**Background**

A rental firm lends robot-learning kits to schools, university courses and weekend workshops. It needs a desktop robot arm with a gripper that copies a hand-guided controller and later repeats the motions it has learned. Beginners drive the arms into tables and into each other, so the firm repairs them between hires. It will take 200 arms a year.

**Goals**

- Five joints and a gripper, to match the controller: turn, shoulder, elbow, wrist tilt, wrist roll, grip.
- Fingertips reach at least 400 mm from the turning axis, and at least 90° to either side of straight ahead.
- Payload 0.5 kg, held continuously at 200 mm from the turning axis.
- Each joint follows a hand at 200°/s.
- The fingertips return to a taught point within 5 mm at full reach.
- The gripper holds anything from a thin card to a 40 mm block without careful aiming.
- Staff can replace any broken frame piece with hand tools in 30 minutes.

**Constraints**

- Mass at most 1 kg, without supply and camera.
- Fixed to a table top by screw clamps or M4 screws. The part that stands still, with its electronics and cables, covers at most 140 × 140 mm.
- Folds into a case of 350 × 200 × 220 mm inside, 220 mm being the height.
- Runs from the firm's 12 V, 60 W supplies (5.5 × 2.1 mm plug, centre positive) and connects to a computer by USB-C.
- Carries a 32 × 32 mm camera board, with holes on a 28 mm square, that sees the fingertips.
- Used indoors, dry, at 10 to 35 °C.
- Parts for one arm cost at most €250, without supply and camera.

**Design reasoning**

**What half a kilogram asks of the shoulder**

The controller fixes the joint order, so I begin with lengths. I put the shoulder axis 30.4 mm ahead of the turning axis and 119 mm above the table. From there it is 116 mm to the elbow, 135 mm to the wrist tilt, 61 mm to the roll flange and about 103 mm to the fingertips. Stretched out, that is 445 mm from the turning axis.

The arm beyond the shoulder weighs about 0.46 kg, centred 0.25 m out: 0.46 × 9.81 × 0.25 = 1.1 N m. A 0.5 kg load in the fingers, 395 mm from the shoulder, adds 1.9 N m. Full stretch with full load therefore needs about 3.1 N m.

Two kinds of drive come to mind. Stepper motors low in the arm, with belts, run smoothly, but a 42 mm stepper weighs about 0.28 kg, and three of them use 0.84 kg of my 1 kg. A geared serial-bus servo in each joint weighs 55 g. The 12 V type I choose gives 0.98 N m rated, 2.94 N m at stall and 270°/s, with an absolute encoder inside. I use six of the same, so the firm stocks one spare.

Joint by joint:

- **Turn:** it carries inertia only. Fully loaded and stretched that is about 0.13 kg m², so rated torque gives 7.5 rad/s².
- **Shoulder:** it stalls at full stretch with 0.5 kg. With the arm drawn in, its own weight takes about 0.35 N m, which leaves 0.63 N m, or 0.5 kg at 130 mm from the shoulder.
- **Elbow:** 0.5 × 9.81 × 0.279 = 1.4 N m plus about 0.5 N m of its own. That is good for lifting, not for holding. Even with that 0.5 N m in full, its rating holds the load up to (0.98 − 0.5) / 4.9 = 0.098 m ahead of it, so with the load 200 mm from the turning axis it is enough that the elbow stands 72 mm ahead of the shoulder.
- **Wrist tilt:** 0.71 + 0.15 = about 0.86 N m, within the rating.
- **Roll:** the load sits 8 mm off its axis, so it needs little.

A second shoulder servo would double the rating and meet the 200 mm target, which needs about 1.2 N m. It would also cost a seventh servo and a shoulder wide enough for two. The model has only one, so this need is missed and the second must be added. Still to be worked out are how both sit on the shoulder and drive one fork, whether the wider arm still folds into the case, and how the two share the load instead of pushing against each other.

**A frame that 200 a year can pay for**

The frame comes to twelve plastic pieces. Moulding them, even at €3,000 a tool, puts €180 on each arm in the first year, and the €250 is gone. I print them in PLA. That also lets the firm renew one broken piece at a time, and I can choose each piece's layer direction to suit its load.

The servos bring the bearings. An aluminium horn sits on the output and a second, idling one opposite, with their outer faces 36.6 mm apart. At five joints the driven link is a fork, 35.2 mm wide inside, whose slots take the horns 0.7 mm deep. It slides on from the end and takes eight M3 screws. A bracket on one horn would be simpler, but it would put the whole bending load on the output shaft. Only the roll joint has one horn, because its servo lies inside the wrist.

For the seats I weigh a closed pocket against an open seat with a separate wrap. At the base, the shoulder and the forearm's end, the open seat prints more easily, and a printed band, collar or sleeve closes it. The servo's own screws hold the collar and the sleeve; the band has two of its own. In the upper arm, the wrist and the gripper a pocket is enough.

Return accuracy decides the fit. I expect about 0.5° of gear play. In the turning joint that is 3.9 mm at 445 mm; in the lifting joints the arm's weight takes it up. That leaves 1.1 mm, or 0.14°, for everything else. The cases of the first five servos are therefore gripped by small crush ribs, 0.05 mm a side, so they can't rock when torque reverses.

Both links are 24 mm high and print lying flat, so they bend along their layers. At the narrowest part of the forearm's eye two rails of 7.5 × 21 mm remain: 2,940 N mm / 1,100 mm³ = 2.7 MPa at stall, taken as solid. The upper arm's rails are 11 mm wide.

**Folding without hitting itself**

The elbow axis lies 28 mm above the upper arm's centre line, so the folded forearm lies 3 to 4 mm clear on top of it, and its sleeve 1 mm. A pad on the shoulder's collar catches the upper arm 0.6° beyond its range, before it can reach the board plate behind the base. The roll ends on two lugs. The jaw ends on a tooth when open, and on its own servo when shut.

**Fingers that forgive bad aim**

Two rigid jaws would need the aim that beginners lack. I use two ribbed fingers of TPU 95A that bend round the object, one fixed and one swung directly by the sixth servo. The jaw can shut 8° past first contact. At the pads, about 78 mm from its axis, that is 11 mm, or 5.4 mm a finger. At an estimated 1 N/mm this pinches with 5.4 N, and two pads at friction 0.5 then hold 5.4 N against the load's 4.9 N. The servo needs 0.42 N m for it. That margin is thin, but a part 11 mm thick or more lets the jaw shut a further 8° past contact. If the fingers stay as stiff when bent twice as far, that gives 10.8 N, for 0.84 N m.

Both fingers are the same piece, so one single-cavity mould makes all 400 a year. The jaw carrier takes the servo's stall against the tooth through one arm only, so it alone is printed solid, lying flat. I estimate 38 MPa there against about 45 for the plastic, which needs a test.

**Power and wires**

A small FR4 board carries the USB-C socket, the barrel jack and two bus sockets. Flat behind the feet, its plate would lengthen the 87 mm base to 129 mm before any cable. Standing up behind the tower, the jack ends 26 mm past the feet. The plate slides into a dovetail and clicks home.

Six three-wire cables link the board and the servos in one chain. Printed clips hold four of them, and each joint that a cable crosses has a free loop at least 10 mm longer than its travel needs. The first plug carries the whole chain and is good for 3 A, so a resettable fuse holds 3 A. One servo may stall at 2.7 A, but not two. A pair at the shoulder would stall together at 5.4 A, more than the supply gives, so the two must be limited to 2.7 A between them. A transistor blocks a reversed supply.

**Building and mending**

Assembly runs from the table up: base and servo, band, shoulder, collar and servo, upper arm, forearm, sleeve, wrist. The gripper body goes onto the roll horn before its own servo covers those screws. Fingers, board and last plugs follow. To change a forearm, staff undo 20 screws: eight at the wrist, four at its servo and eight at the elbow.

**Check against the brief**

- Five joints and gripper: met.
- Reach: met, 445 mm, and ±110° of turn. At full stretch even the empty arm exceeds the shoulder's rating, so it may stay there only briefly.
- 0.5 kg held at 200 mm: missed. It holds to about 160 mm from the turning axis and lifts briefly further out.
- Speed: missed at rated torque, otherwise to be tested. It is 270°/s unloaded, but a straight line down to stall leaves only about 180°/s at rated torque. With two shoulder servos the empty arm lifts at 270 × (1 − 0.55 / 2.94) = 219°/s; may a loaded one follow more slowly?
- Return within 5 mm: to be tested, also after warm servos have let the crush ribs creep; gear play takes 3.9 mm.
- Grip: opening met, about 128 mm at the pads; holding 0.5 kg is to be tested, as stiffness and friction are guesses and a part thinner than 11 mm may leave a margin of only a tenth.
- Repair in 30 minutes: to be tested.
- Mass: about 780 g by estimate, perhaps 0.9 kg if the prints come out heavier. Met as drawn, but open with the change to the shoulder: the second servo's 60 g could make it 0.96 kg, which leaves 40 g for the wider shoulder. To be weighed.
- Footprint: met, 111 × 126 mm with the cable loop. The supply and USB plugs point sideways and have 67 mm before the width reaches 140 mm.
- Case: met as drawn, about 300 × 146 × 180 mm folded, but open with the change to the shoulder, which makes the arm wider.
- Table fixing: met, by clamps on the feet or four M4 screws.
- Supply and USB-C: connections met, by a 5.5 × 2.1 mm jack and a USB-C socket, with the fuse limiting steady power to 36 W. Whether that is enough isn't shown: four servos at their rated 0.9 A would draw 3.6 A against its 3 A, so the currents while holding 0.5 kg at 200 mm must be added up before release.
- Camera: met, a 34 mm plate has the board's four holes on a 28 mm square, and the fingertips lie about 9° off its axis with the jaw shut.
- 10 to 35 °C: to be tested beside a working servo. PLA softens near 60 °C, so the case mustn't stay in a hot van.
- €250: not costed; the parts list must be priced, with the seventh servo and the stop lead, before the firm orders. One servo type, printed frame pieces, no added bearings and one finger mould serve it.

There is no brake. Pulling the plug stops the arm, but the jack is at its foot, where a hand shouldn't have to reach. So each arm is lent with a supply lead that has a latching stop button, rated for 12 V and 5 A DC, 0.6 m from the arm's plug. Laid out straight, that puts the button at least 0.5 m from the turning axis, beyond the fingertips' 445 mm. The lead lies on the table and adds nothing to the arm's mass, but its price counts. The button cuts the 12 V to all servos; the arm then sinks and may drop its load, so a hand must support it. A label on the button's box tells users to hold the forearm and keep fingers from under the gripper. Neither the lead nor its label is in the model yet. Fully loaded and stretched, the arm rests on whatever is below its fingertips with 3.1 / 0.415 = 7.5 N, so I add no brake; how fast it sinks is to be tested.

Lend out no arm until the second shoulder servo is in with its current limit, and both it and the stop button are tested.

design.py (build123d, millimetres) builds the pieces and their assembly, and ends with product, the parts list, where each made piece names the folder of its shop programs. Its other words: bodies: what moves as one, the first standing still; joins: how the copies of a body hold; joints: a tree, each at 0 in the pose drawn; stops: copies that meet at the end of a range; cables: drawn only; order: each copy with the way it comes from, and how far; show: about six seconds of the product at work; stands: false if it is held, hung or bolted down; mounted: what a wall, door or bench holds; bends: pressed aside as the other moves; yearly: how many are made in a year; spec: the ratings, loads, sizes and flows of such a product; drives: what moves each axis; tools: tool points with their payload. Part 1 of 2:

FILE: design.py
"""SO-101 follower arm: five axes and a gripper with two compliant fingers, on six STS3215 bus servos."""
from math import copysign, cos, radians, sin, tan

from build123d import *


# ---- Axes. Each link is built about its own joint, lying as in the folded arm, which faces -x.
PAN, LIFT, ELBOW, TILT, ROLL, JAW = 3, 15.3, -0.3, -56.7, 0, 24  # the rest pose
PAN_SERVO_Z = 46.5
LIFT_X, LIFT_Z = -30.4, 119
ELBOW_X, ELBOW_Z = 112.6, 28
TILT_X, TILT_Z = -134.9, 5.2
ROLL_X = -61.1  # the face of the roll horn, which is the tool flange
JAW_X, JAW_Z = -23.4, 20.2
JAW_TOUCH, JAW_SWING = -18, 110  # where the soft pads meet, and how far the jaw opens from there
JAW_SQUEEZE = 8  # it shuts so much further, which bends each finger 5 mm and pinches even a thin part with 5 N
ROLL_RANGE = (-157, 163)
OVERRUN = 0.6  # degrees from the end of a range to its printed stop, a little over the servo's backlash
GRIP_POINT = (-83, 0, -8)  # ribbed fingers hold best out to two thirds of their length

# ---- Feetech STS3215 servo: output along z, long end toward +x, origin midway between the horns
SERVO_NOSE, SERVO_TAIL, SERVO_W, SERVO_R, SERVO_BEVEL = 10.1, 35.1, 24.7, 2, 3
SERVO_CORE, SERVO_DECK, SERVO_STRIP = 14.5, 16, 17.1  # half heights: at the horns, at the screws, over the raised strip
DECK_X, STRIP_X, STRIP_W = 6, (11, 33.5), 14
SERVO_SEAMS, NOSE_NOTCH = (-5, 8.5), (1.6, 3)
CASE_SCREW_AT, CASE_SCREW_D = (-6.6, 9.2), 3.4  # the heads of the case's own screws, beside the driven horn
MOUNT_Y, MOUNT_FRONT, MOUNT_DRIVEN, MOUNT_IDLER = 10.25, 8.3, 29, 32.75  # screw holes; the far pair differs by side
MOUNT_PILOT, MOUNT_DEPTH = 1.6, 5  # for M2 tapping screws
SHAFT_D, SHAFT_FOOT, STUB_END = 6, 6, 18
SPLINE_D, SPLINE_ROOT, SPLINE_TEETH, SPLINE_FOOT, SPLINE_END = 5.9, 5.4, 25, 13, 15.9  # 25T servo spline
HORN_D, HORN_T, HORN_FACE, HORN_PCD, HORN_HUB = 19.2, 2.5, 18.3, 14, 9  # the STS3215's horn: 4 x M3 on a 14 circle
HORN_SEAT = 16.7  # where the centre screw bears
PORT_X, PORT_Y, PORT_BLOCK = 15.2, 4.6, (5.2, 19.2)  # two bus sockets on the idler side
PLUG_W, PLUG_T, PLUG_H, PLUG_KEY, PLUG_PITCH = 7.8, 3.6, 6, 0.5, 2.5  # Molex 5264, three ways
PLUG_GRIP = 0.08
WIRE_D, WIRE_PITCH = 1.5, 1.55

# ---- What all prints share
FIT, SNUG, LEAD_IN = 0.15, 0.1, 0.5  # play a side to slide and to push, chamfer
POCKET_HALF = SERVO_DECK + SNUG  # a servo's pocket, across its screws
CRUSH_D, CRUSH, CRUSH_SPREAD, CRUSH_RAMP = 3, 0.05, 8, 2  # ribs that grip a servo, so that its case can't rock under torque
ARM_R, FORK_GAP = 12, 17.6  # a fork's end radius, and its inner faces from the middle
FORK_SEAT, GROOVE_W, GROOVE_Z = 21.3, 5.8, 19.4  # the horn screws' seat; the groove that passes the centre screw
SCALLOP_X, SCALLOP_R, SCALLOP_DEPTH, SCALLOP_L = 12, 8, 2.8, 8  # where a fork passes its servo's wires at the ends of travel
M3_CLEAR, M3_BORE, NUT_POCKET = 3.2, 6, 5.6
M2_CLEAR, M2_BORE, M2_SEAT = 2.2, 4.4, 18  # the seat's depth
CLIP_W, CLIP_H, CLIP_WAY, CLIP_GAP, CLIP_RAMP = 11.6, 3.7, (6.4, 2.2), 1.8, 4
WEB_BULGE = 7  # the web between a link's two openings is rounded from face to face
DIAMOND, DIAMOND_PITCH = (4.8, 3.6), (9.6, 8)
FAR = 150  # a cut that goes right through

# ---- Base
FOOT_TOP, FOOT_R, FOOT_CORNER, TREAD_H, TREAD_W = 17.5, 3, 4, 2.5, 1.8
BASE_BACK = 62
FOOT = [(18, 10), (-2.5, 10.5), (-25, 23.7), (-25, 31.8), (15.5, 55.5), (25, 55.5), (46, 43), (BASE_BACK, 43)]
TREAD_Y = (14.5, 24.5, 32.4, 40.4, 48.4, 54.7)
TABLE_HOLES, TABLE_HOLE_D, TABLE_BORE = ((-16.2, 27.75), (53.6, 31.75)), 5, (8.4, 4)  # for M4 screws; the counterbore leaves two beads to the nearest grip pocket
POCKET_FIRST, POCKET_ANGLE, POCKET_STEP, POCKET, POCKET_DEPTH = (-8.5, 32.5), 30, (11, 8.9), (4.8, 5.4), 4
POCKET_ROWS = (range(4), range(-1, 4), range(-1, 4), range(-1, 4), range(3))
TOWER_NOSE = [(16.3, 2), (21, 9.6)]
TOWER_KNEE, TOWER_Y, TOWER_TOP, TOWER_R = 39.4, 21.6, 72, 5
LEDGE_Z, HEAD_KNEE, HEAD_Y, HEAD_BACK = 39.2, 36.2, 19.5, 60  # the tower's narrower head, which the holder slides over
TOWER_HOLE_X, TOWER_HOLE_D, TOWER_FUNNEL = 46, 15, 17
TUNNEL_Y, TUNNEL_FLOOR = 10, 9  # the cable's way behind the rear window
TUNNEL_MOUTH_X, POCKET_MOUTH_X = 24, 28  # the slanted walls beside the tunnel and the servo end blunt, about 1.6 thick
CABLE_NOTCH_Z = 20  # the floor of the notch that lets the second cable out behind the sweep of the shoulder's fork

# ---- Base motor holder and board plate
BAND_FRONT, BAND_Y, BAND_TOP, BAND_R = -14.5, 17.3, 58.5, 4.5
HOLDER_KNEE, HOLDER_Y, HOLDER_BACK, HOLDER_TOP, HOLDER_EAR = 38.5, 24, 65.5, 70.8, 33.5
HOLDER_SCREW_X, HOLDER_SCREW_Z, HOLDER_SEAT = 49, 49, 21.5
HOLDER_CLIP_X = 26.8
DOVETAIL, DOVETAIL_DEPTH, DOVETAIL_LAND = (15, 18), 3, 0.6  # neck and foot; the lands blunt its edges
DOVETAIL_TAPER, DOVETAIL_GRIP, DOVETAIL_LEAD = 0.5, 0.08, 1  # it narrows toward the blind end, and grips in the last millimetre only
PLATE_Z, PLATE, PLATE_T, PLATE_R = 50, (42, 51), 4, 7
SPACER_AF, SPACER_L = 5, 6
SPACER_BORE, SPACER_SEAT = 5.4, 2.4  # the spacers' screws lie sunk in the plate's back
TONGUE_X, TONGUE_Y, TONGUE_W, TONGUE_SLIT = -12, (-10.5, 12), 4, 0.8  # the catch that keeps the plate in when a plug is pulled
BARB_Y, BARB_H, BARB_ANGLES = (-9.5, -8.5), 0.6, (50, 30)  # its ramps: out with about 50 N, in with about 13

# ---- Bus adapter board: x down the plate, the plugs' edge at -y
BOARD, BOARD_T, BOARD_R, BOARD_HOLES, BOARD_HOLE_D = (42, 33), 1.6, 2, (37, 28), 2.7
JACK_AT, TERMINAL_AT, USB_AT = (-10.4, -3.3), (0.3, -12.4), (9.8, -13.3)
BUS_AT, JUMPER_AT = ((5.6, 13), (-5.6, 13)), (17, 4.8)
JACK, JACK_FRONT, JACK_AXIS, JACK_MOUTH, JACK_PIN = (9, 14.5, 11), 13.7, 6.5, 6.4, 2  # for a 5.5 x 2.1 plug
JACK_LEGS, JACK_LEG_D = ((0, 0), (0, -6), (4.7, -3)), 1.6
TERMINAL, TERMINAL_PITCH = (7, 7.6, 8.5), 3.5
USB, USB_MOUTH = (8.94, 7.3, 3.2), (8.34, 2.56)  # USB Type-C receptacle
HEADER, HEADER_FLOOR = (9.9, 4.9, 6), 1  # Molex 5267, three ways
JUMPER_PITCH, JUMPER_FLOOR, JUMPER_H, JUMPER_PIN = 2, 2, 3.5, 0.5  # two jumpers choose USB or UART

# ---- Shoulder and its collar
SPINE_X, SPINE_Y, SPINE_FACE_Y, SPINE_BEVEL, SPINE_R = -48, 23, 16.5, 5, 3
SHOULDER_BOTTOM, SHOULDER_TOP, SHOULDER_CHIN = 19.5, 75.6, (13, 11.5)
SHOULDER_TAPER, CHIN_BEVEL = (-38, -16), 4
THROAT_X, THROAT_Z, THROAT_RAMP = -41, (34.7, 62.5), (-21, -30)
KEEL, KEEL_FOOT = (-24.5, 4), 5.5
WEDGE, WEDGE_H = [(-32, 15), (-13, 4)], (3.5, 1)  # the low rib that runs out from the keel along the lower arm
SPINE_HOLES, SPINE_HOLE_Z, SPINE_HOLE_D = (24, 25.5), 52.8, 1.6
SEAT_TOP, CHEEK_X = 101, -25.4
COLLAR_X, COLLAR_Y, COLLAR_R, COLLAR_BEVEL = (-50.3, -15.2), 25.5, 7, 8.5
COLLAR_HOLES_Z, COLLAR_CLIP_Z, COLLAR_CLIP_SLOPE = 88.6, 95, 25
COLLAR_DIP = (20, 1.5)  # the near wall is lowered under the wires of servo 2

# ---- Upper arm
UPPER_END, UPPER_Y, UPPER_WAIST, UPPER_R = 130, 31.7, 24, 4.5
UPPER_CREASES, CREASE_LEAN = (56.5, 84.5), 42
UPPER_SLOT, UPPER_EYE, UPPER_EYE_Y = (26, 56.5), (73, 90, 94.5), 13  # the fork's round starts and ends; the eye's tip, widest line and end
UPPER_NOTCH_Y, UPPER_CLIP_X, UPPER_END_BEVEL = 9, 21.3, (1.4, 5)  # the bevel stops the opened forearm

# ---- Forearm and wrist motor holder
FORE_PLAN = [(-41, 30.2), (-50.5, 26.5), (-90.5, 24.5)]
FORE_END, FORE_SEAT_Y, FORE_R = -116.5, 23, 5
FORE_TIP_Y, FORE_RAMP = 23.8, (-2.5, -8)
FORE_SLOT, FORE_EYE, FORE_EYE_Y = (-34, -55.5), (-63.5, -90, -95.5), 15.5
FORE_CLIP_X, FORE_CHEEK_Z = -16.8, 9
SLEEVE_FRONT, SLEEVE_Y, SLEEVE_Z, SLEEVE_R = -119, 25.5, (-14.4, 20.3), 6.5
SLEEVE_RAIL, SLEEVE_CLIP_X, SLEEVE_HOLES_X = (-19, -16.5, 2), -111.3, -107.5

# ---- Wrist
CAGE_X, CAGE_Z, CAGE_MOUTH, CAGE_WALL, CAGE_R = (-63, -22.7), 14.6, -35.9, -22.5, 2
WRIST_Y, WRIST_FLARE, WRIST_R = 26.7, (-3, -31), 5
WRIST_BOW = [(CAGE_X[0], -20), (-53.5, 8), (-33, WRIST_Y)]
WRIST_VEE, WRIST_CATCH = (-44.5, 10), (-13.5, -7.5)  # the window on servo 5; the cable catch under the near arm
WRIST_SLOTS, WRIST_SLOT, WRIST_SLOT_ANGLE = ((-34.5, -21.5), (-48, -21.5)), (18, 3.8), -48
WRIST_CLIP, WRIST_WINDOW_Y = (-44, 2), 4  # the window for the cables of servo 5
LUG_R, LUG_H, LUG_ANGLE = (17, 23), 2.1, 155  # the roll's stops, one on the cage and one on the palm; the cage's lies at that angle from +y

# ---- Gripper body, jaw carrier, camera mount
PALM_X, PALM_TOP, PALM_Y, PALM_R = (-10.9, -4.3), 28.6, 19, 12
GRIP_FRONT, GRIP_Y, GRIP_HEEL_Y, GRIP_Z = -36.4, 23.5, 15.8, (-35.8, -25.5, -12, 14.5)
GRIP_LIP_Z, GRIP_FAR_Z, GRIP_CLIP_Z, GRIP_R, GRIP_BLEND = 1.5, 2, 7, 3, 12
HUB_D, PUSH_HOLE_D = 24, 10
GRIP_FACET = (-28.5, 21)  # the side walls narrow toward the front
EARS = [(-30.6, -35.8), (-34, -38), (-43.8, -38), (-46.8, -35), (-45.5, -17.3), (-43.8, -15.7), (-38.5, -15.7), (-37.3, -13.9), (-30.6, -13.9)]  # blunt in front of the servo
EAR_Y, EAR_SEAT, EAR_NUT, EAR_FACET = 14, 11.2, 11.2, (-35, -31.3)
FIXED_FINGER_AT, MOVING_FINGER_AT, FINGER_SET = (-41.5, -25.5), (-22.4, 0.7), 4
CARRIER_R, CARRIER_Y, CARRIER_NOSE_Y, CARRIER_KNEE, CARRIER_END, CARRIER_BAR = 9.7, 24, 19.5, -10, -27.8, -14.8
CARRIER_CHIN_Z, CARRIER_SEAT, CARRIER_NUT, CARRIER_BEVEL = -8.1, 16.5, 15.6, [(ARM_R, 20), (4.5, CARRIER_Y)]
HEEL, TOOTH_REACH, TOOTH_Y = (3.7, 11.6), (9.3, 12.4), 23  # the far arm's heel, and the tooth on the palm that it meets when the jaw is open
TOOTH_NOSE, TOOTH_FOOT, TOOTH_BACK, TOOTH_BRACE = 3, 7, -7, 2  # the tooth is braced against the palm's edge
MOUNT_SCREWS_Z, TAB_T, TAB_SEAT, TAB_NUT = (2.8, -5.4), 3.5, 25.7, 20.4
TAB = [(-5, 16), (-9.5, 14), (-27, 5.8), (-27, -12.8), (-5, -12.8)]
CAMERA_Z, CAMERA_T, CAMERA_ROOT, CAMERA_LEAN, CAMERA_ARM = (-12.8, 21.2), 3.6, (-9.3, -38.8), 36, 24.5
CAMERA_TILT, CAMERA_PLATE, CAMERA_R = 26, 34, 0.8
CAMERA_HOLES, CAMERA_WINDOW, CAMERA_SLOT = 28, 17, (8, 26)  # for a 32 x 32 USB camera module

# ---- Finger: x along it from its two screws, y toward its back
FINGER_HEEL, FINGER_TIP, FINGER_SCREWS = -3.4, (62, -10.7), 10
FINGER_BACK = [(0, 12), (28.7, 6.9)]
FINGER_FACE, FINGER_PAD = (-9.3, -10.5), [(46, -10.5), (48, -12.8)]
FINGER_W, FINGER_TIP_W, FINGER_ROOT = 18, 9, 4.8
FINGER_CORE_D = 4  # keeps the root from sinking
FINGER_PARTING, FINGER_DRAFT, PIN_DRAFT = 1, 2, 0.5  # parted off the middle, so that the deeper half keeps it
SKIN_T, BACK_T, RIB_T, RIBS, RIB_R = 2, (3.4, 2.5, 1.9), 1.4, 14, 0.4  # at the parting; the draft leaves them 0.7 thinner at the sides
RIB_FIRST, RIB_PITCH, RIB_SPREAD, RIB_LEAN = 7, 2.4, 0.055, (2, 3.5)  # pitch and lean grow toward the tip

# ---- Where the links, servos and horns stand
BASE = Location()
SHOULDER = Rot(0, 0, PAN)
UPPER = SHOULDER * Pos(LIFT_X, 0, LIFT_Z) * Rot(0, LIFT, 0)
FORE = UPPER * Pos(ELBOW_X, 0, ELBOW_Z) * Rot(0, ELBOW, 0)
WRIST = FORE * Pos(TILT_X, 0, TILT_Z) * Rot(0, TILT, 0)
GRIP = WRIST * Pos(ROLL_X, 0, 0) * Rot(ROLL, 0, 0)
CARRIER = GRIP * Pos(JAW_X, 0, JAW_Z) * Rot(0, JAW, 0)
LINKS = {"base": BASE, "shoulder": SHOULDER, "upper arm": UPPER, "forearm": FORE, "wrist": WRIST, "gripper": GRIP, "jaw": CARRIER}
X, Y, Z = Vector(1, 0, 0), Vector(0, 1, 0), Vector(0, 0, 1)


def frame(origin, x_dir, z_dir):
    return Plane(origin, x_dir, z_dir).location


SEAT = [  # each servo in the link that carries it
    frame((0, 0, PAN_SERVO_Z), X, Z),
    frame((LIFT_X, 0, LIFT_Z), -Z, Y),
    frame((ELBOW_X, 0, ELBOW_Z), -Z, Y),
    frame((TILT_X, 0, TILT_Z), X, Y),
    frame((ROLL_X + HORN_FACE, 0, 0), -Y, -X),
    frame((JAW_X, 0, JAW_Z), -Z, -Y),
]
FORK = [  # each pair of horns in the link that it drives, x toward the fork's root
    frame((0, 0, PAN_SERVO_Z), -X, Z),
    frame((0, 0, 0), X, Y),
    frame((0, 0, 0), -X, Y),
    frame((0, 0, 0), -X, Y),
    frame((HORN_FACE, 0, 0), Z, -X),
    frame((0, 0, 0), -X, -Y),
]
FLIP = Rot(180, 0, 0)
HORN_HOLES = [Pos(HORN_PCD / 2 * cos(radians(a)), HORN_PCD / 2 * sin(radians(a))) for a in range(45, 360, 90)]
DRIVEN_SCREWS = [Pos(MOUNT_DRIVEN, y, M2_SEAT) for y in (-MOUNT_Y, MOUNT_Y)]
IDLER_SCREWS = [FLIP * Pos(MOUNT_IDLER, y, M2_SEAT) for y in (-MOUNT_Y, MOUNT_Y)]
PORTS = [FLIP * Pos(PORT_X, y, SERVO_STRIP) * Rot(0, 0, 90) for y in (-PORT_Y, PORT_Y)]
HOLDER_SCREWS = [frame((HOLDER_SCREW_X, side * HOLDER_SEAT, HOLDER_SCREW_Z), Z, side * Y) for side in (-1, 1)]
PLATE_AT = frame((HOLDER_BACK, 0, PLATE_Z), -Z, X)
BOARD_AT = PLATE_AT * Pos(0, 0, PLATE_T + SPACER_L)
BOARD_SPOTS = [Pos(i * BOARD_HOLES[0] / 2, j * BOARD_HOLES[1] / 2) for i in (-1, 1) for j in (-1, 1)]
BARB = [(BARB_Y[0] - BARB_H / tan(radians(BARB_ANGLES[0])), 0), (BARB_Y[0], -BARB_H), (BARB_Y[1], -BARB_H), (BARB_Y[1] + BARB_H / tan(radians(BARB_ANGLES[1])), 0)]
FIXED_FINGER = Pos(FIXED_FINGER_AT[0], 0, FIXED_FINGER_AT[1]) * Rot(0, FINGER_SET, 0) * frame((0, 0, 0), -X, -Y)
MOVING_FINGER = Pos(MOVING_FINGER_AT[0], 0, MOVING_FINGER_AT[1]) * Rot(0, FINGER_SET, 0) * frame((0, 0, 0), -X, Y)
JAW_SHUT, JAW_OPEN = JAW_TOUCH - JAW_SQUEEZE, JAW_TOUCH + JAW_SWING
FINGER_HOLES = [Pos(0, side * FINGER_SCREWS / 2) for side in (-1, 1)]
EAR_NUT_AT = FLIP * Pos(0, 0, EAR_NUT) * Rot(0, 0, 30)  # a flat faces the ear's front edge
TAB_SCREWS = [frame((JAW_X, 0, z), Z, -Y) for z in MOUNT_SCREWS_Z]
BAND_SLOPE = (HOLDER_Y - BAND_Y) / (HOLDER_KNEE - BAND_FRONT)
CLIPS = {  # x along the cable, z out of the face
    "base": frame((HOLDER_CLIP_X, -HOLDER_Y + BAND_SLOPE * (HOLDER_KNEE - HOLDER_CLIP_X), HOLDER_SCREW_Z), Z, (-BAND_SLOPE, -1, 0)),
    "shoulder": frame((COLLAR_X[1] - COLLAR_BEVEL / 2, COLLAR_BEVEL / 2 - COLLAR_Y, COLLAR_CLIP_Z), (-1, -1, 0), (1, -1, 0)) * Rot(0, 0, -COLLAR_CLIP_SLOPE),
    "upper arm": frame((UPPER_CLIP_X, -UPPER_Y, 0), X, -Y),
    "forearm": frame((FORE_CLIP_X, -FORE_PLAN[0][1], 0), -X, -Y),
    "sleeve": frame((SLEEVE_CLIP_X, -SLEEVE_Y, 0), -X, -Y),
    "wrist": frame((*WRIST_CLIP, CAGE_Z), -X, Z),
    "gripper": frame((sum(PALM_X) / 2, GRIP_Y, GRIP_CLIP_Z), -X, Y),
}
UP = (Align.CENTER, Align.CENTER, Align.MIN)
DOWN = (Align.CENTER, Align.CENTER, Align.MAX)


# ======== Features that several pieces share
def block(x, y, z, mode=Mode.ADD):
    """A box between limits; a single number stands for that much to either side."""
    spans = [sorted(v) if isinstance(v, tuple) else (-v, v) for v in (x, y, z)]
    with Locations(tuple(low for low, _ in spans)):
        Box(*(high - low for low, high in spans), align=Align.MIN, mode=mode)


def both_sides(half):
    """An outline that is symmetric about its first axis, from the points on one side."""
    return [*half, *((u, -v) for u, v in reversed(half) if v)]


def corners(sketch, u=None, v=None):
    """The corners of a sketch that lie at u, or at v to either side."""
    return [p for p in sketch.vertices() if (u is None or abs(p.X - u) < 0.01) and (v is None or abs(abs(p.Y) - v) < 0.01)]


def teardrop(d, angle, length):
    """A bore along +z whose roof, toward angle, prints without support."""
    r = d / 2
    with BuildPart() as bore:
        with BuildSketch():
            Circle(r)
            if angle is not None:
                Polygon((0, 0), (r * 0.7, -r * 0.7), (r * 1.25, -r * 0.15), (r * 1.25, r * 0.15), (r * 0.7, r * 0.7), align=None, rotation=angle)
        extrude(amount=length)
    return bore.part


def screw_way(clear, bore, grip, angle):
    """Clearance hole below z = 0 and counterbore above it."""
    with BuildPart() as way:
        add(teardrop(bore, angle, FAR / 3))
        Cylinder(clear / 2, grip, align=DOWN)
    return way.part


def nut_pocket(depth):
    """A hexagon for an ISO 4032 M3 nut, from z = 0 up."""
    with BuildPart() as pocket:
        with BuildSketch():
            RegularPolygon(NUT_POCKET / 2, 6, major_radius=False)
        extrude(amount=depth)
    return pocket.part


def servo_room(mouth, angles=(None, None), start=-SERVO_TAIL, end=SERVO_TAIL + FIT, idler=True):
    """The pocket for a servo, with channels for its strips, a lead-in at x = mouth and the ways for its screws."""
    half = SERVO_W / 2 + FIT
    with BuildPart() as room:
        block((start, end), half, POCKET_HALF)
        block((start, end), STRIP_W / 2 + 2 * FIT, SERVO_STRIP + 2 * FIT)
        inward = 1 if mouth < SERVO_TAIL else -1
        for x, more in ((mouth - inward * LEAD_IN, 2 * LEAD_IN), (mouth + inward * LEAD_IN, 0)):
            with BuildSketch(Plane.YZ.offset(x)):
                Rectangle(2 * (half + more), 2 * (POCKET_HALF + more))
        loft()
        for places, angle in zip((DRIVEN_SCREWS, IDLER_SCREWS if idler else []), angles):
            for place in places:
                add(place * screw_way(M2_CLEAR, M2_BORE, M2_SEAT - SERVO_DECK, angle))
    return room.part


def crush_ribs(start, end, *faces, spread=CRUSH_SPREAD):
    """Two ribs along x for each face at that y, which they grip from outside; both their ends are ramps."""
    r = CRUSH_D / 2
    with BuildPart() as rib:
        with BuildSketch():
            Polygon((start, 0), (start, r - 2 * FIT), (start + CRUSH_RAMP, r), (end - CRUSH_RAMP, r), (end, r - 2 * FIT), (end, 0), align=None)
        revolve(axis=Axis.X)
    with BuildPart() as ribs:
        with Locations(*[(0, y + copysign(r - CRUSH, y), side * spread) for y in faces for side in (-1, 1)]):
            add(rib.part)
        block((start, end), (min(0, *faces) - 1, max(0, *faces) + 1), FAR, Mode.INTERSECT)
    return ribs.part


def horn_room(angle, centre_hole=True, scallops=False):
    """What a fork gives up to its horns: a pilot slot with a lead-in on each side, the centre screw's groove, eight screw ways, scallops for the wires."""
    reach = ARM_R + 1
    with BuildPart() as room:
        Cylinder(HORN_D / 2 + FIT, 2 * HORN_FACE)
        with BuildSketch(Plane.XZ):
            Polygon(*both_sides([(0, HORN_FACE), (-HORN_D / 2 - LEAD_IN, HORN_FACE), (-reach, HORN_FACE + 2 * LEAD_IN)]), align=None)
        extrude(amount=HORN_D / 2 + FIT, both=True)
        with BuildSketch(Plane.XY.offset(HORN_FACE)):
            with Locations((-reach / 2, 0)):
                SlotCenterToCenter(reach, GROOVE_W)
        extrude(amount=GROOVE_Z - HORN_FACE, taper=30)
        if centre_hole:
            Cylinder(M3_CLEAR / 2, FAR / 3, align=UP)
        if scallops:
            with Locations(*[FLIP * Pos(SCALLOP_X, side * (ARM_R + SCALLOP_R - SCALLOP_DEPTH), FORK_GAP - LEAD_IN) for side in (-1, 1)]):
                Cone(SCALLOP_R, SCALLOP_R - SCALLOP_DEPTH - FIT, SCALLOP_L, align=UP)
        for side, turn in ((Location(), 1), (FLIP, -1)):
            for hole in HORN_HOLES:
                add(side * hole * Pos(0, 0, FORK_SEAT) * screw_way(M3_CLEAR, M3_BORE, FORK_SEAT - FORK_GAP, None if angle is None else turn * angle))
    return room.part


def cable_clip(length, root=1.5, ramp=0):
    """Two hooks that face each other over a flat bus cable; a ramp at their -x end carries them in printing."""
    with BuildPart() as clip:
        with BuildSketch(Plane.YZ) as section:
            with Locations((0, (CLIP_H - root) / 2)):
                Rectangle(CLIP_W, CLIP_H + root)
            chamfer(section.vertices().group_by(Axis.Y)[-1], 1)
            with Locations((0, CLIP_WAY[1] / 2)):
                Rectangle(*CLIP_WAY, mode=Mode.SUBTRACT)
            with Locations((0, CLIP_H)):
                Rectangle(CLIP_GAP, CLIP_H, mode=Mode.SUBTRACT)
        extrude(amount=length / 2, both=True)
        with BuildSketch(Plane.XZ) as side:
            Rectangle(length, 2 * CLIP_H)
            chamfer(side.vertices(), 0.6)
        extrude(amount=CLIP_W, both=True, mode=Mode.INTERSECT)
        if ramp:
            with BuildSketch(Plane.XZ.offset(CLIP_WAY[0] / 2), Plane.XZ.offset(-CLIP_W / 2)):
                Polygon((0, -root), (0, CLIP_H - 1), (-length / 2, CLIP_H - 1), (-length / 2 - ramp, 0), (-length / 2 - ramp, -root), align=None)
            extrude(amount=(CLIP_W - CLIP_WAY[0]) / 2)
    return clip.part


def roll_lug(x, angle):
    """One of the roll's two stops, about the x axis between those limits; together they take the part of a turn that the range leaves."""
    wide = (360 - ROLL_RANGE[1] + ROLL_RANGE[0]) / 2 - OVERRUN
    with BuildPart() as lug:
        with BuildSketch(Plane.XY.rotated((angle - wide / 2, 0, 0))):
            Polygon((x[0], LUG_R[0]), (x[1], LUG_R[0]), (x[1], LUG_R[1]), (x[0], LUG_R[1]), align=None)
        revolve(axis=Axis.X, revolution_arc=wide)
    return lug.part


def dovetail(y, more, less=0):
    """The dovetail's section at y on the board plate, wider by more a side and shallower by less."""
    neck, foot = (w / 2 + more for w in DOVETAIL)
    with BuildSketch(Plane.XZ.offset(-y)) as section:
        Polygon((-neck, 0), (-foot, -DOVETAIL_DEPTH), (foot, -DOVETAIL_DEPTH), (neck, 0), align=None)
        if less:  # the boss
            Rectangle(2 * foot - DOVETAIL_LAND, 2 * (DOVETAIL_DEPTH - less), mode=Mode.INTERSECT)
        else:  # its groove
            Rectangle(2 * neck + DOVETAIL_LAND, 2 * DOVETAIL_LAND)
            fillet(section.vertices().group_by(Axis.Y)[0], DOVETAIL_LAND / 2)
    return section.sketch


def diamonds(depth):
    """Two rows of four diamond holes, their long way along x."""
    long, wide = DIAMOND
    with BuildPart() as holes:
        with BuildSketch():
            with GridLocations(*DIAMOND_PITCH, 2, 4):
                Polygon((long / 2, 0), (0, wide / 2), (-long / 2, 0), (0, -wide / 2))
        extrude(amount=depth, both=True)
    return holes.part


def opening(tip, widest, end, half):
    """An upright way through a link: straight from end to widest, then half an ellipse to its tip, where the web bulges into it."""
    back = 1 if end > tip else -1
    with BuildSketch() as outline:
        with Locations((widest, 0)):
            Ellipse(abs(tip - widest), half)
        with Locations((widest + back * FAR / 2, 0)):
            Rectangle(FAR, 2 * half)
    with BuildPart() as way:
        loft([Pos(back * bulge, 0, z) * outline.sketch for bulge, z in ((0, -ARM_R), (WEB_BULGE, 0), (0, ARM_R))])
        block((tip, end), FAR, FAR, Mode.INTERSECT)
    return way.part


def arm_side(end):
    """A link seen from the side: round about its joint, square at x = end."""
    with BuildPart() as side:
        with BuildSketch(Plane.XZ):
            Circle(ARM_R)
            with Locations((end / 2, 0)):
                Rectangle(abs(end), 2 * ARM_R)
        extrude(amount=FAR / 3, both=True)
    return side.part


def side_edges(part, beyond, end):
    """The edges round a link's two sides, less the upright ones and those of its square end."""
    return [e for e in part.edges() if abs(e.center().Y) > beyond and abs(e.center().X - end) > 0.01
            and (e.geom_type != GeomType.LINE or abs((e @ 0).Z - (e @ 1).Z) < 0.01 < abs((e @ 0).X - (e @ 1).X))]


# ======== Printed pieces
def grip_pockets():
    """A grip pocket, and the places of the lattice on one foot."""
    along = Vector(cos(radians(POCKET_ANGLE)), sin(radians(POCKET_ANGLE)))
    across = Vector(along.X, -along.Y)
    with BuildSketch() as pocket:
        Polygon(*[along * (i * POCKET[0] / 2) + across * (j * POCKET[1] / 2) for i, j in ((-1, -1), (-1, 1), (1, 1), (1, -1))], align=None)
        fillet(pocket.vertices(), LEAD_IN)
    return pocket.sketch, [Vector(POCKET_FIRST) + along * (i * POCKET_STEP[0]) + across * (j * POCKET_STEP[1]) for j, row in enumerate(POCKET_ROWS) for i in row]


def make_base():
    pocket, pockets = grip_pockets()
    with BuildPart() as base:
        with BuildSketch(Plane.XY.offset(TREAD_H)) as feet:
            Polygon(*both_sides(FOOT), align=None)
            fillet([p for p in feet.vertices() if p.X < BASE_BACK and abs(p.Y) > TUNNEL_Y], FOOT_CORNER)
        extrude(amount=FOOT_TOP - TREAD_H)
        fillet([e for e in base.edges().group_by(Axis.Z)[-1] if e.center().X < BASE_BACK - 1], FOOT_R)
        with BuildSketch():  # treads
            with Locations(*[(0, side * y) for y in TREAD_Y for side in (-1, 1)]):
                Rectangle(FAR, TREAD_W)
            with Locations(*[(BASE_BACK, side * (TREAD_Y[0] + FAR / 2)) for side in (-1, 1)]):
                Rectangle(2 * TREAD_W, FAR)
            add(feet.sketch_local, mode=Mode.INTERSECT)
        extrude(amount=TREAD_H)
        with BuildSketch(Plane.XY.offset(FOOT_TOP)):  # grip pockets under the table clamps
            with Locations(*pockets):
                add(pocket)
            mirror(about=Plane.XZ)
        extrude(amount=-POCKET_DEPTH, mode=Mode.SUBTRACT)
        with Locations(*[(x, side * y, FOOT_TOP) for x, y in TABLE_HOLES for side in (-1, 1)]):
            CounterBoreHole(TABLE_HOLE_D / 2, TABLE_BORE[0] / 2, TABLE_BORE[1])
        with BuildSketch(Plane.XY.offset(TREAD_H)):  # tower
            Polygon(*both_sides([*TOWER_NOSE, (TOWER_KNEE, TOWER_Y), (BASE_BACK, TOWER_Y)]), align=None)
        extrude(amount=LEDGE_Z - TREAD_H)
        chamfer([e for e in base.edges().group_by(Axis.Z)[-1] if e.center().X > TOWER_KNEE], 0.8)
        with BuildSketch(Plane.XY.offset(LEDGE_Z)) as head:
            Polygon(*both_sides([*TOWER_NOSE, (HEAD_KNEE, HEAD_Y), (HEAD_BACK, HEAD_Y)]), align=None)
            fillet([p for p in head.vertices() if p.X < HEAD_BACK], TOWER_R)
        extrude(amount=TOWER_TOP - LEDGE_Z)
        with BuildSketch(Plane.YZ) as crown:  # the head's rounded shoulders
            Rectangle(2 * HEAD_Y, 2 * TOWER_TOP)
            fillet(crown.vertices(), TOWER_R)
            Rectangle(FAR, 2 * LEDGE_Z)
        extrude(amount=FAR, both=True, mode=Mode.INTERSECT)
        add(SEAT[0] * servo_room(TOWER_NOSE[0][0]), mode=Mode.SUBTRACT)
        tunnel_top = PAN_SERVO_Z - M2_SEAT  # cable tunnel from the rear window to the first servo's sockets
        block((0, BASE_BACK), TUNNEL_Y, (TUNNEL_FLOOR, tunnel_top), Mode.SUBTRACT)
        block((0, SERVO_TAIL + FIT), STRIP_W / 2 + 2 * FIT, (tunnel_top, PAN_SERVO_Z), Mode.SUBTRACT)
        block((0, TUNNEL_MOUTH_X), TOWER_Y, (FOOT_TOP, PAN_SERVO_Z), Mode.SUBTRACT)
        block((0, POCKET_MOUTH_X), (-TOWER_Y, 0), (CABLE_NOTCH_Z, PAN_SERVO_Z), Mode.SUBTRACT)
        add(SEAT[0] * crush_ribs(POCKET_MOUTH_X, SERVO_TAIL, -SERVO_W / 2, SERVO_W / 2))
        with BuildSketch(Plane.XY.offset(PAN_SERVO_Z)):  # the pocket's mouth, with a lead-in on both cheeks
            half = SERVO_W / 2 + FIT
            Polygon(*both_sides([(0, TOWER_Y), (POCKET_MOUTH_X, TOWER_Y), (POCKET_MOUTH_X, half + LEAD_IN), (POCKET_MOUTH_X + LEAD_IN, half)]), align=None)
        extrude(amount=POCKET_HALF, both=True, mode=Mode.SUBTRACT)
        with Locations((TOWER_HOLE_X, 0, TOWER_TOP)):
            CounterSinkHole(TOWER_HOLE_D / 2, TOWER_FUNNEL / 2, TOWER_TOP - tunnel_top, counter_sink_angle=60)
        with Locations(*HOLDER_SCREWS):
            Hole(MOUNT_PILOT / 2, HOLDER_SEAT - HEAD_Y + MOUNT_DEPTH)
    return base.part


def make_base_motor_holder():
    with BuildPart() as holder:
        with BuildSketch(Plane.XY.offset(LEDGE_Z)) as plan:
            Polygon(*both_sides([(BAND_FRONT, BAND_Y), (HOLDER_KNEE, HOLDER_Y), (HOLDER_BACK, HOLDER_Y)]), align=None)
            fillet(corners(plan, u=BAND_FRONT), BAND_R)
        extrude(amount=BAND_TOP - LEDGE_Z)
        chamfer([e for e in holder.edges().group_by(Axis.Z)[-1] if e.center().X < HOLDER_KNEE], 1)
        with BuildSketch(Plane.XY.offset(LEDGE_Z)):  # the taller rear, round the tower's head
            Polygon(*both_sides([(HOLDER_EAR, HEAD_Y), (HOLDER_KNEE, HOLDER_Y), (HOLDER_BACK, HOLDER_Y)]), align=None)
        extrude(amount=HOLDER_TOP - LEDGE_Z)
        chamfer([e for e in holder.edges().group_by(Axis.Z)[-1] if abs(e.center().Y) > HEAD_Y], 1)
        chamfer(holder.edges().group_by(Axis.Z)[0], 0.6)
        with BuildSketch():  # servo and tower
            half = SERVO_W / 2 + FIT
            Polygon(*both_sides([(-SERVO_NOSE - FIT, half), (TOWER_NOSE[1][0] + 4, half), (HEAD_KNEE - FIT, HEAD_Y + SNUG), (HEAD_BACK + FIT, HEAD_Y + SNUG)]), align=None)
        extrude(amount=FAR, mode=Mode.SUBTRACT)
        chamfer(holder.faces().sort_by(Axis.Z)[0].inner_wires()[0].edges(), LEAD_IN)
        add(frame((0, 0, 0), Z, X) * Pos(0, 0, CRUSH_SPREAD / 2) * crush_ribs(LEDGE_Z + 1, BAND_TOP - 1, -SERVO_W / 2, SERVO_W / 2))
        end = DOVETAIL[0] / 2  # dovetail for the board plate, loose and flared at the near side
        stations = [(end, -DOVETAIL_TAPER), (-end, 0), (-end - DOVETAIL_LEAD, FIT), (2 * DOVETAIL_LEAD - HOLDER_Y, FIT), (-HOLDER_Y - LEAD_IN, DOVETAIL_LEAD)]
        loft([PLATE_AT * dovetail(*station) for station in stations], ruled=True, mode=Mode.SUBTRACT)
        with Locations(PLATE_AT * Pos(TONGUE_X, 0)):  # notch for the plate's barb
            block(TONGUE_W / 2 + LEAD_IN, (BARB[0][0] - SNUG, BARB[-1][0] + LEAD_IN), BARB_H + 2 * SNUG, Mode.SUBTRACT)
        for place in HOLDER_SCREWS:
            add(place * screw_way(M2_CLEAR, M2_BORE, HOLDER_SEAT - HEAD_Y, 0), mode=Mode.SUBTRACT)
        add(CLIPS["base"] * cable_clip(10))
    return holder.part


def make_board_plate():
    end, tight = DOVETAIL[0] / 2, DOVETAIL_GRIP / 2
    nose = tight - DOVETAIL_TAPER * (1 - DOVETAIL_LEAD / DOVETAIL[0])
    length = TONGUE_Y[1] - TONGUE_Y[0]
    with BuildPart() as plate:
        with BuildSketch():
            RectangleRounded(PLATE[1], PLATE[0], PLATE_R)
        extrude(amount=PLATE_T)
        flanks = [(-end, tight), (-DOVETAIL_LEAD / 2, (tight + nose) / 2 - FIT), (end - DOVETAIL_LEAD, nose)]  # hollow between their ends, so that a full print still goes home by thumb
        loft([*(dovetail(*station, 2 * SNUG) for station in flanks), dovetail(end, nose - DOVETAIL_LEAD, DOVETAIL_LEAD)], ruled=True)  # square dovetail boss
        with BuildSketch():  # a slit frees the tongue, under the board
            with Locations((TONGUE_X, TONGUE_Y[1])):
                Rectangle(TONGUE_W + 2 * TONGUE_SLIT, length + TONGUE_SLIT, align=(Align.CENTER, Align.MAX))
                Rectangle(TONGUE_W, length, align=(Align.CENTER, Align.MAX), mode=Mode.SUBTRACT)
        extrude(amount=PLATE_T, mode=Mode.SUBTRACT)
        with BuildSketch(Plane.YZ.offset(TONGUE_X)):
            Polygon(*BARB, align=None)
        extrude(amount=TONGUE_W / 2, both=True)
        with Locations(*[spot * FLIP for spot in BOARD_SPOTS]):
            CounterBoreHole(BOARD_HOLE_D / 2, SPACER_BORE / 2, SPACER_SEAT)
    return plate.part


def seat_plan(more):
    """The shoulder's servo seat from above: broad cheeks in front, narrow behind, where the collar bears on the servo."""
    rear, waist = LIFT_X + SERVO_W / 2 + more, POCKET_HALF - FIT + more
    with BuildSketch() as plan:
        Polygon(*both_sides([(SPINE_X - more, SPINE_FACE_Y + more), (SPINE_X + SPINE_BEVEL - more, SPINE_Y + more), (CHEEK_X + more, SPINE_Y + more), (CHEEK_X + more, waist), (rear, waist)]), align=None)
    return plan.sketch


def make_shoulder():
    low, high = PAN_SERVO_Z - FORK_GAP, PAN_SERVO_Z + FORK_GAP
    chin = Vector(SHOULDER_CHIN[0], 0, -SHOULDER_CHIN[1]).normalized()
    with BuildPart() as shoulder:
        with BuildSketch(Plane.XY.offset(SHOULDER_BOTTOM)) as plan:
            Polygon(*both_sides([(SPINE_X, SPINE_Y), (SHOULDER_TAPER[0], SPINE_Y), (SHOULDER_TAPER[1], ARM_R), (0, ARM_R)]), align=None)
            fillet(corners(plan, u=SHOULDER_TAPER[1]), 2 * SPINE_R)
            Circle(ARM_R)
        extrude(amount=SHOULDER_TOP - SHOULDER_BOTTOM)
        fillet([e for e in shoulder.edges().group_by(Axis.Z)[-1] if e.center().X > SHOULDER_TAPER[0]], SPINE_R)
        fillet([e for e in shoulder.edges().group_by(Axis.Z)[0] if e.center().X > SHOULDER_TAPER[0]], SPINE_R)
        with BuildSketch(Plane.XZ):  # throat
            Polygon((ARM_R, low), (ARM_R, high), (THROAT_RAMP[1], high), (THROAT_X, THROAT_Z[1]), (THROAT_X, THROAT_Z[0]), (THROAT_RAMP[0], low), align=None)
        extrude(amount=FAR, both=True, mode=Mode.SUBTRACT)
        with BuildSketch():  # the spine's bevelled face
            Polygon(*both_sides([(SPINE_X, SPINE_FACE_Y), (SPINE_X + SPINE_BEVEL, SPINE_Y), (FAR, FAR)]), align=None)
        extrude(amount=FAR, mode=Mode.INTERSECT)
        with BuildSketch(Plane((SPINE_X, 0, SHOULDER_BOTTOM + SHOULDER_CHIN[1]), chin.cross(Y), chin)):  # the same bevels run down the chin
            Polygon(*both_sides([(0, SPINE_FACE_Y), (CHIN_BEVEL, SPINE_Y), (FAR, FAR)]), align=None)
        extrude(amount=FAR, both=True, mode=Mode.INTERSECT)
        with BuildSketch(Plane.XY.offset(low)):  # the keel behind the spine, hollowed to pass the base at full turn
            with BuildLine():
                SagittaArc((THROAT_X, SPINE_Y), KEEL, -1.5)
                Line(KEEL, (KEEL[0], 0))
                Line((THROAT_X, SPINE_Y), (THROAT_X, 0))
                mirror(about=Plane.XZ)
            make_face()
        extrude(amount=high - low)
        with BuildSketch(Plane.XZ):
            Polygon((KEEL[0], low), (KEEL[0] + KEEL_FOOT, low), (KEEL[0], low + KEEL_FOOT), align=None)
        extrude(amount=KEEL[1], both=True)
        for (x, half), tall in zip(WEDGE, WEDGE_H):
            with BuildSketch(Plane.YZ.offset(x)):
                with Locations((0, low)):
                    Polygon((-half, -1), (half, -1), (half, 0), (half - tall, tall), (tall - half, tall), (-half, 0), align=None)
        loft()
        extrude(Pos(0, 0, SHOULDER_TOP) * seat_plan(0), SEAT_TOP - SHOULDER_TOP)
        add(SEAT[1] * servo_room(LIFT_Z - SEAT_TOP), mode=Mode.SUBTRACT)
        block((CHEEK_X, 0), SPINE_Y, (LIFT_Z - SERVO_TAIL - FIT, SEAT_TOP), Mode.SUBTRACT)
        add(SEAT[1] * crush_ribs(LIFT_Z - SEAT_TOP + 1, SERVO_TAIL, SERVO_W / 2))
        add(FORK[0] * horn_room(90, scallops=True), mode=Mode.SUBTRACT)
        with Locations(frame((SPINE_X, 0, SPINE_HOLE_Z), Y, -X)):  # holes for an accessory
            with GridLocations(*SPINE_HOLES, 2, 2):
                Hole(SPINE_HOLE_D / 2, MOUNT_DEPTH)
    return shoulder.part

def make_shoulder_motor_holder():
    with BuildPart() as collar:
        with BuildSketch(Plane.XY.offset(SHOULDER_TOP)) as plan:
            Polygon(*both_sides([(COLLAR_X[0], COLLAR_Y), (COLLAR_X[1], COLLAR_Y)]), align=None)
            fillet(corners(plan, u=COLLAR_X[0]), COLLAR_R)
            chamfer(corners(plan, u=COLLAR_X[1]), COLLAR_BEVEL)
        extrude(amount=SEAT_TOP - SHOULDER_TOP)
        chamfer(collar.edges().group_by(Axis.Z)[-1], 0.8)
        with BuildPart():  # the far arm of the folded upper arm lands on this pad, before anything touches the base
            with Locations(Pos(LIFT_X, 0, LIFT_Z) * Rot(0, LIFT + OVERRUN, 0)):
                block((0, FAR), (FORK_GAP, FAR), (-FAR, -ARM_R))
            block((COLLAR_X[1] - COLLAR_BEVEL, 0), FAR, (SEAT_TOP - 1, LIFT_Z), Mode.INTERSECT)
            extrude(plan.sketch, FAR, mode=Mode.INTERSECT)
        with BuildSketch(Plane.XZ):
            with Locations((LIFT_X - 1, SEAT_TOP)):
                Trapezoid(COLLAR_DIP[0] + 2 * COLLAR_DIP[1], 2 * COLLAR_DIP[1], 45, rotation=180)
        extrude(amount=FAR, mode=Mode.SUBTRACT)
        add(CLIPS["shoulder"] * cable_clip(8))
        extrude(seat_plan(FIT), FAR, mode=Mode.SUBTRACT)
        chamfer(collar.faces().sort_by(Axis.Z)[0].inner_wires()[0].edges(), LEAD_IN)
        add(SEAT[1] * servo_room(LIFT_Z - SEAT_TOP, (180, 180)), mode=Mode.SUBTRACT)
        add(SEAT[1] * crush_ribs(LIFT_Z - SEAT_TOP + 1, SERVO_TAIL, -SERVO_W / 2, LIFT_X - SPINE_X + CRUSH))  # on the servo's back, and on the spine's face
        add(frame((LIFT_X, 0, COLLAR_HOLES_Z), Z, X) * diamonds(-COLLAR_X[0] / 2), mode=Mode.SUBTRACT)
    return collar.part


def make_upper_arm():
    lean = tan(radians(CREASE_LEAN))
    with BuildPart() as arm:
        with BuildSketch():  # the waist's creases lean toward the shoulder
            Polygon(*both_sides([(-FAR / 3, UPPER_Y), (UPPER_CREASES[0], UPPER_Y), (UPPER_CREASES[1], UPPER_WAIST), (FAR + ARM_R, UPPER_WAIST)]), align=None)
        extrude(amount=2 * ARM_R, dir=(-lean, 0, 1), both=True)
        add(arm_side(UPPER_END), mode=Mode.INTERSECT)
        fillet(side_edges(arm, FORK_GAP, UPPER_END), UPPER_R)
        chamfer(arm.faces().sort_by(Axis.X)[-1].edges(), 0.8)
        add(opening(UPPER_SLOT[1], UPPER_SLOT[0], -2 * ARM_R, FORK_GAP), mode=Mode.SUBTRACT)
        add(opening(*UPPER_EYE, UPPER_EYE_Y), mode=Mode.SUBTRACT)
        add(SEAT[2] * servo_room(ELBOW_Z - ARM_R, (180, 180)), mode=Mode.SUBTRACT)
        block((ELBOW_X, UPPER_END), UPPER_NOTCH_Y, (ELBOW_Z - SERVO_TAIL - FIT, ARM_R), Mode.SUBTRACT)  # thumb notch in the end wall
        add(SEAT[2] * crush_ribs(ELBOW_Z - ARM_R + 2, SERVO_TAIL, -SERVO_W / 2, SERVO_W / 2, spread=(UPPER_NOTCH_Y + POCKET_HALF) / 2))
        with BuildSketch(Plane.XZ):
            Polygon((UPPER_END, ARM_R), (UPPER_END - UPPER_END_BEVEL[1], ARM_R), (UPPER_END, ARM_R - UPPER_END_BEVEL[0]), align=None)
        extrude(amount=FAR, both=True, mode=Mode.SUBTRACT)
        with BuildSketch(Plane.XZ):  # the near wall is lowered for the sockets and their cables
            with Locations((ELBOW_X, ARM_R)):
                Trapezoid(SERVO_W + 6, 6, 50, rotation=180)
        extrude(amount=FAR, mode=Mode.SUBTRACT)
        add(FORK[1] * horn_room(-90, scallops=True), mode=Mode.SUBTRACT)
        add(CLIPS["upper arm"] * cable_clip(10))
    return arm.part


def fore_seat(more):
    """The section of the forearm's end that the wrist motor holder slides over, with the servo above it."""
    with BuildSketch(Plane.YZ) as section:
        with Locations((0, (FORE_CHEEK_Z - ARM_R) / 2)):
            Rectangle(2 * (FORE_SEAT_Y + more), FORE_CHEEK_Z + ARM_R + 2 * more)
        fillet(section.vertices().group_by(Axis.Y)[0], FORE_R - 1 + more)
    return section.sketch


def make_forearm():
    neck = FORE_PLAN[-1][0]
    with BuildPart() as arm:
        with BuildSketch():
            Polygon(*both_sides([(2 * ARM_R, FORE_PLAN[0][1]), *FORE_PLAN]), align=None)
        extrude(amount=2 * ARM_R, both=True)
        add(arm_side(neck), mode=Mode.INTERSECT)
        fillet(side_edges(arm, FORK_GAP, neck), FORE_R)
        with BuildSketch():  # the near tip is thinned for the cable's loop
            Polygon((FORE_RAMP[0], -FORE_TIP_Y), (FORE_RAMP[0], -FORK_GAP), (2 * ARM_R, -FORK_GAP), (2 * ARM_R, -FAR / 3), (FORE_RAMP[1], -FAR / 3), (FORE_RAMP[1], -FORE_PLAN[0][1]), align=None)
        extrude(amount=2 * ARM_R, both=True, mode=Mode.SUBTRACT)
        with BuildPart() as tip:
            add(arm_side(FORE_RAMP[1]))
            block(FAR, (-FORE_TIP_Y, 0), FAR, Mode.INTERSECT)
            fillet(side_edges(tip, FORK_GAP, FORE_RAMP[1]), 2.5)
        extrude(Pos(FORE_END, 0, 0) * fore_seat(0), neck - FORE_END)
        chamfer(arm.faces().sort_by(Axis.X)[0].edges(), LEAD_IN)
        add(opening(FORE_SLOT[1], FORE_SLOT[0], 2 * ARM_R, FORK_GAP), mode=Mode.SUBTRACT)
        add(opening(*FORE_EYE, FORE_EYE_Y), mode=Mode.SUBTRACT)
        add(SEAT[3] * servo_room(FORE_END - TILT_X, (-90, 90)), mode=Mode.SUBTRACT)
        add(SEAT[3] * crush_ribs(FORE_END - TILT_X + 1, SERVO_TAIL, SERVO_W / 2))
        add(FORK[2] * horn_room(90, scallops=True), mode=Mode.SUBTRACT)
        add(CLIPS["forearm"] * cable_clip(10))
    return arm.part


def make_wrist_motor_holder():
    neck = FORE_PLAN[-1][0]
    with BuildPart() as sleeve:
        with BuildSketch(Plane.YZ.offset(SLEEVE_FRONT)):
            with Locations((0, sum(SLEEVE_Z) / 2)):
                RectangleRounded(2 * SLEEVE_Y, SLEEVE_Z[1] - SLEEVE_Z[0], SLEEVE_R)
        extrude(amount=neck - SLEEVE_FRONT)
        chamfer(sleeve.edges().group_by(Axis.X)[0] + sleeve.edges().group_by(Axis.X)[-1], 0.6)
        block((SLEEVE_FRONT, neck), SLEEVE_RAIL[:2], (SLEEVE_Z[1] - 1, SLEEVE_Z[1] + SLEEVE_RAIL[2]))  # rail along the cable side
        add(CLIPS["sleeve"] * cable_clip(8.5, ramp=CLIP_RAMP))
        extrude(fore_seat(FIT), -FAR, mode=Mode.SUBTRACT)
        add(SEAT[3] * servo_room(SLEEVE_FRONT - TILT_X, (180, 180), end=FAR / 3), mode=Mode.SUBTRACT)
        with Locations(SEAT[3]):  # room for the sockets and their cables
            block((0, PORT_X + PORT_BLOCK[0] / 2 + WIRE_D), PORT_BLOCK[1] / 2 + 1, (-FAR, 0), Mode.SUBTRACT)
        add(SEAT[3] * crush_ribs(FORE_END - TILT_X + 1, SERVO_TAIL, -SERVO_W / 2, TILT_Z + ARM_R + CRUSH))  # on the servo's top, and under the forearm
        add(Pos(SLEEVE_HOLES_X, 0, TILT_Z) * diamonds(2 * ARM_R), mode=Mode.SUBTRACT)
    return sleeve.part


def make_wrist():
    front, back = CAGE_X
    with BuildPart() as wrist:
        with BuildSketch():  # fork: the near arm flares into the cage
            Polygon((2 * ARM_R, -WRIST_Y), (2 * ARM_R, WRIST_Y), (front, WRIST_Y), (front, WRIST_FLARE[1]), (back, WRIST_FLARE[1]), (WRIST_FLARE[0], -WRIST_Y), align=None)
        extrude(amount=2 * ARM_R, both=True)
        add(arm_side(front), mode=Mode.INTERSECT)
        fillet(side_edges(wrist, FORK_GAP, front), WRIST_R)
        block((CAGE_WALL, 2 * ARM_R), FORK_GAP, FAR, Mode.SUBTRACT)
        with BuildSketch():  # cage, which runs out into the far arm
            Polygon((back, CAGE_MOUTH), (back, FORK_GAP), (WRIST_BOW[2][0] - 2, WRIST_Y - 1), (front, WRIST_Y - 1), (front, CAGE_MOUTH), align=None)
        extrude(amount=CAGE_Z, both=True)
        fillet([e for e in wrist.edges().filter_by(Axis.Y) if abs(e.center().Z) > ARM_R + 1 and abs(e.center().X - back) < 0.01], CAGE_R)
        chamfer(wrist.faces().sort_by(Axis.Y)[0].edges(), 0.6)
        with BuildSketch():  # the bow at the far front
            with BuildLine():
                ThreePointArc(*WRIST_BOW)
                Polyline(WRIST_BOW[2], (WRIST_BOW[2][0], FAR), (-FAR, FAR), (-FAR, WRIST_BOW[0][1]), WRIST_BOW[0])
            make_face()
        extrude(amount=FAR, both=True, mode=Mode.SUBTRACT)
        add(SEAT[4] * servo_room(-CAGE_MOUTH, (None, None), start=-SERVO_NOSE - FIT, end=FAR / 3, idler=False), mode=Mode.SUBTRACT)
        with Locations(SEAT[4]):  # channels for the idler stub, the sockets and their wires, the cables' window, room for the gripper's hub
            block((-SHAFT_D / 2 - 2 * FIT, FAR), SHAFT_D / 2 + 2 * FIT, (-STUB_END - 2 * FIT, 0), Mode.SUBTRACT)
            block((PORT_X - PORT_BLOCK[0], FAR), PORT_BLOCK[1] / 2 + 2 * FIT, (-SERVO_STRIP - 2 * FIT, 0), Mode.SUBTRACT)
            block((PORT_X - PORT_BLOCK[0], FAR), PORT_Y + PLUG_PITCH + WIRE_D, (-SERVO_STRIP - WIRE_D - 2 * FIT, 0), Mode.SUBTRACT)
            block((-WRIST_WINDOW_Y, FORK_GAP), PORT_BLOCK[1] / 2 + 2 * FIT, (-FAR / 3, 0), Mode.SUBTRACT)
            with Locations((0, 0, POCKET_HALF)):
                Cylinder(HUB_D / 2 + LEAD_IN, FAR, align=UP, mode=Mode.SUBTRACT)
        with BuildSketch(Plane.XZ):
            Polygon(*both_sides([(WRIST_VEE[0], 0), (WRIST_VEE[0] - WRIST_VEE[1], WRIST_VEE[1]), (front, WRIST_VEE[1])]), align=None)
        extrude(amount=-FAR, mode=Mode.SUBTRACT)
        with BuildSketch(Plane.XZ):
            with Locations(WRIST_CATCH):
                Circle(CLIP_WAY[1])
                Rectangle(CLIP_GAP, ARM_R, align=(Align.CENTER, Align.MAX))
        extrude(amount=FAR, mode=Mode.SUBTRACT)
        with BuildSketch():  # slanted vents
            with Locations(*WRIST_SLOTS):
                Polygon(*both_sides([(-WRIST_SLOT[0] / 2, 0), (2 - WRIST_SLOT[0] / 2, WRIST_SLOT[1] / 2), (WRIST_SLOT[0] / 2 - 2, WRIST_SLOT[1] / 2), (WRIST_SLOT[0] / 2, 0)]), rotation=WRIST_SLOT_ANGLE)
        extrude(amount=FAR, both=True, mode=Mode.SUBTRACT)
        add(SEAT[4] * crush_ribs(-CRUSH_SPREAD / 2, CRUSH_SPREAD, -SERVO_W / 2, SERVO_W / 2, spread=CRUSH_SPREAD / 2))
        add(SEAT[4] * crush_ribs(MOUNT_DRIVEN, SERVO_TAIL, -SERVO_W / 2, SERVO_W / 2, spread=CRUSH_SPREAD / 2))
        add(roll_lug((front - LUG_H, front + 1.5), LUG_ANGLE))
        add(FORK[3] * horn_room(None, centre_hole=False), mode=Mode.SUBTRACT)
        add(CLIPS["wrist"] * cable_clip(11))
    return wrist.part


def finger_room():
    """The slot for a finger's root, with the holes of its two screws."""
    with BuildPart() as room:
        block((FINGER_HEEL - FIT, FAR), FAR / 7, FINGER_W / 2)
        with Locations(*FINGER_HOLES):
            Cylinder(M3_CLEAR / 2, FAR)
    return room.part
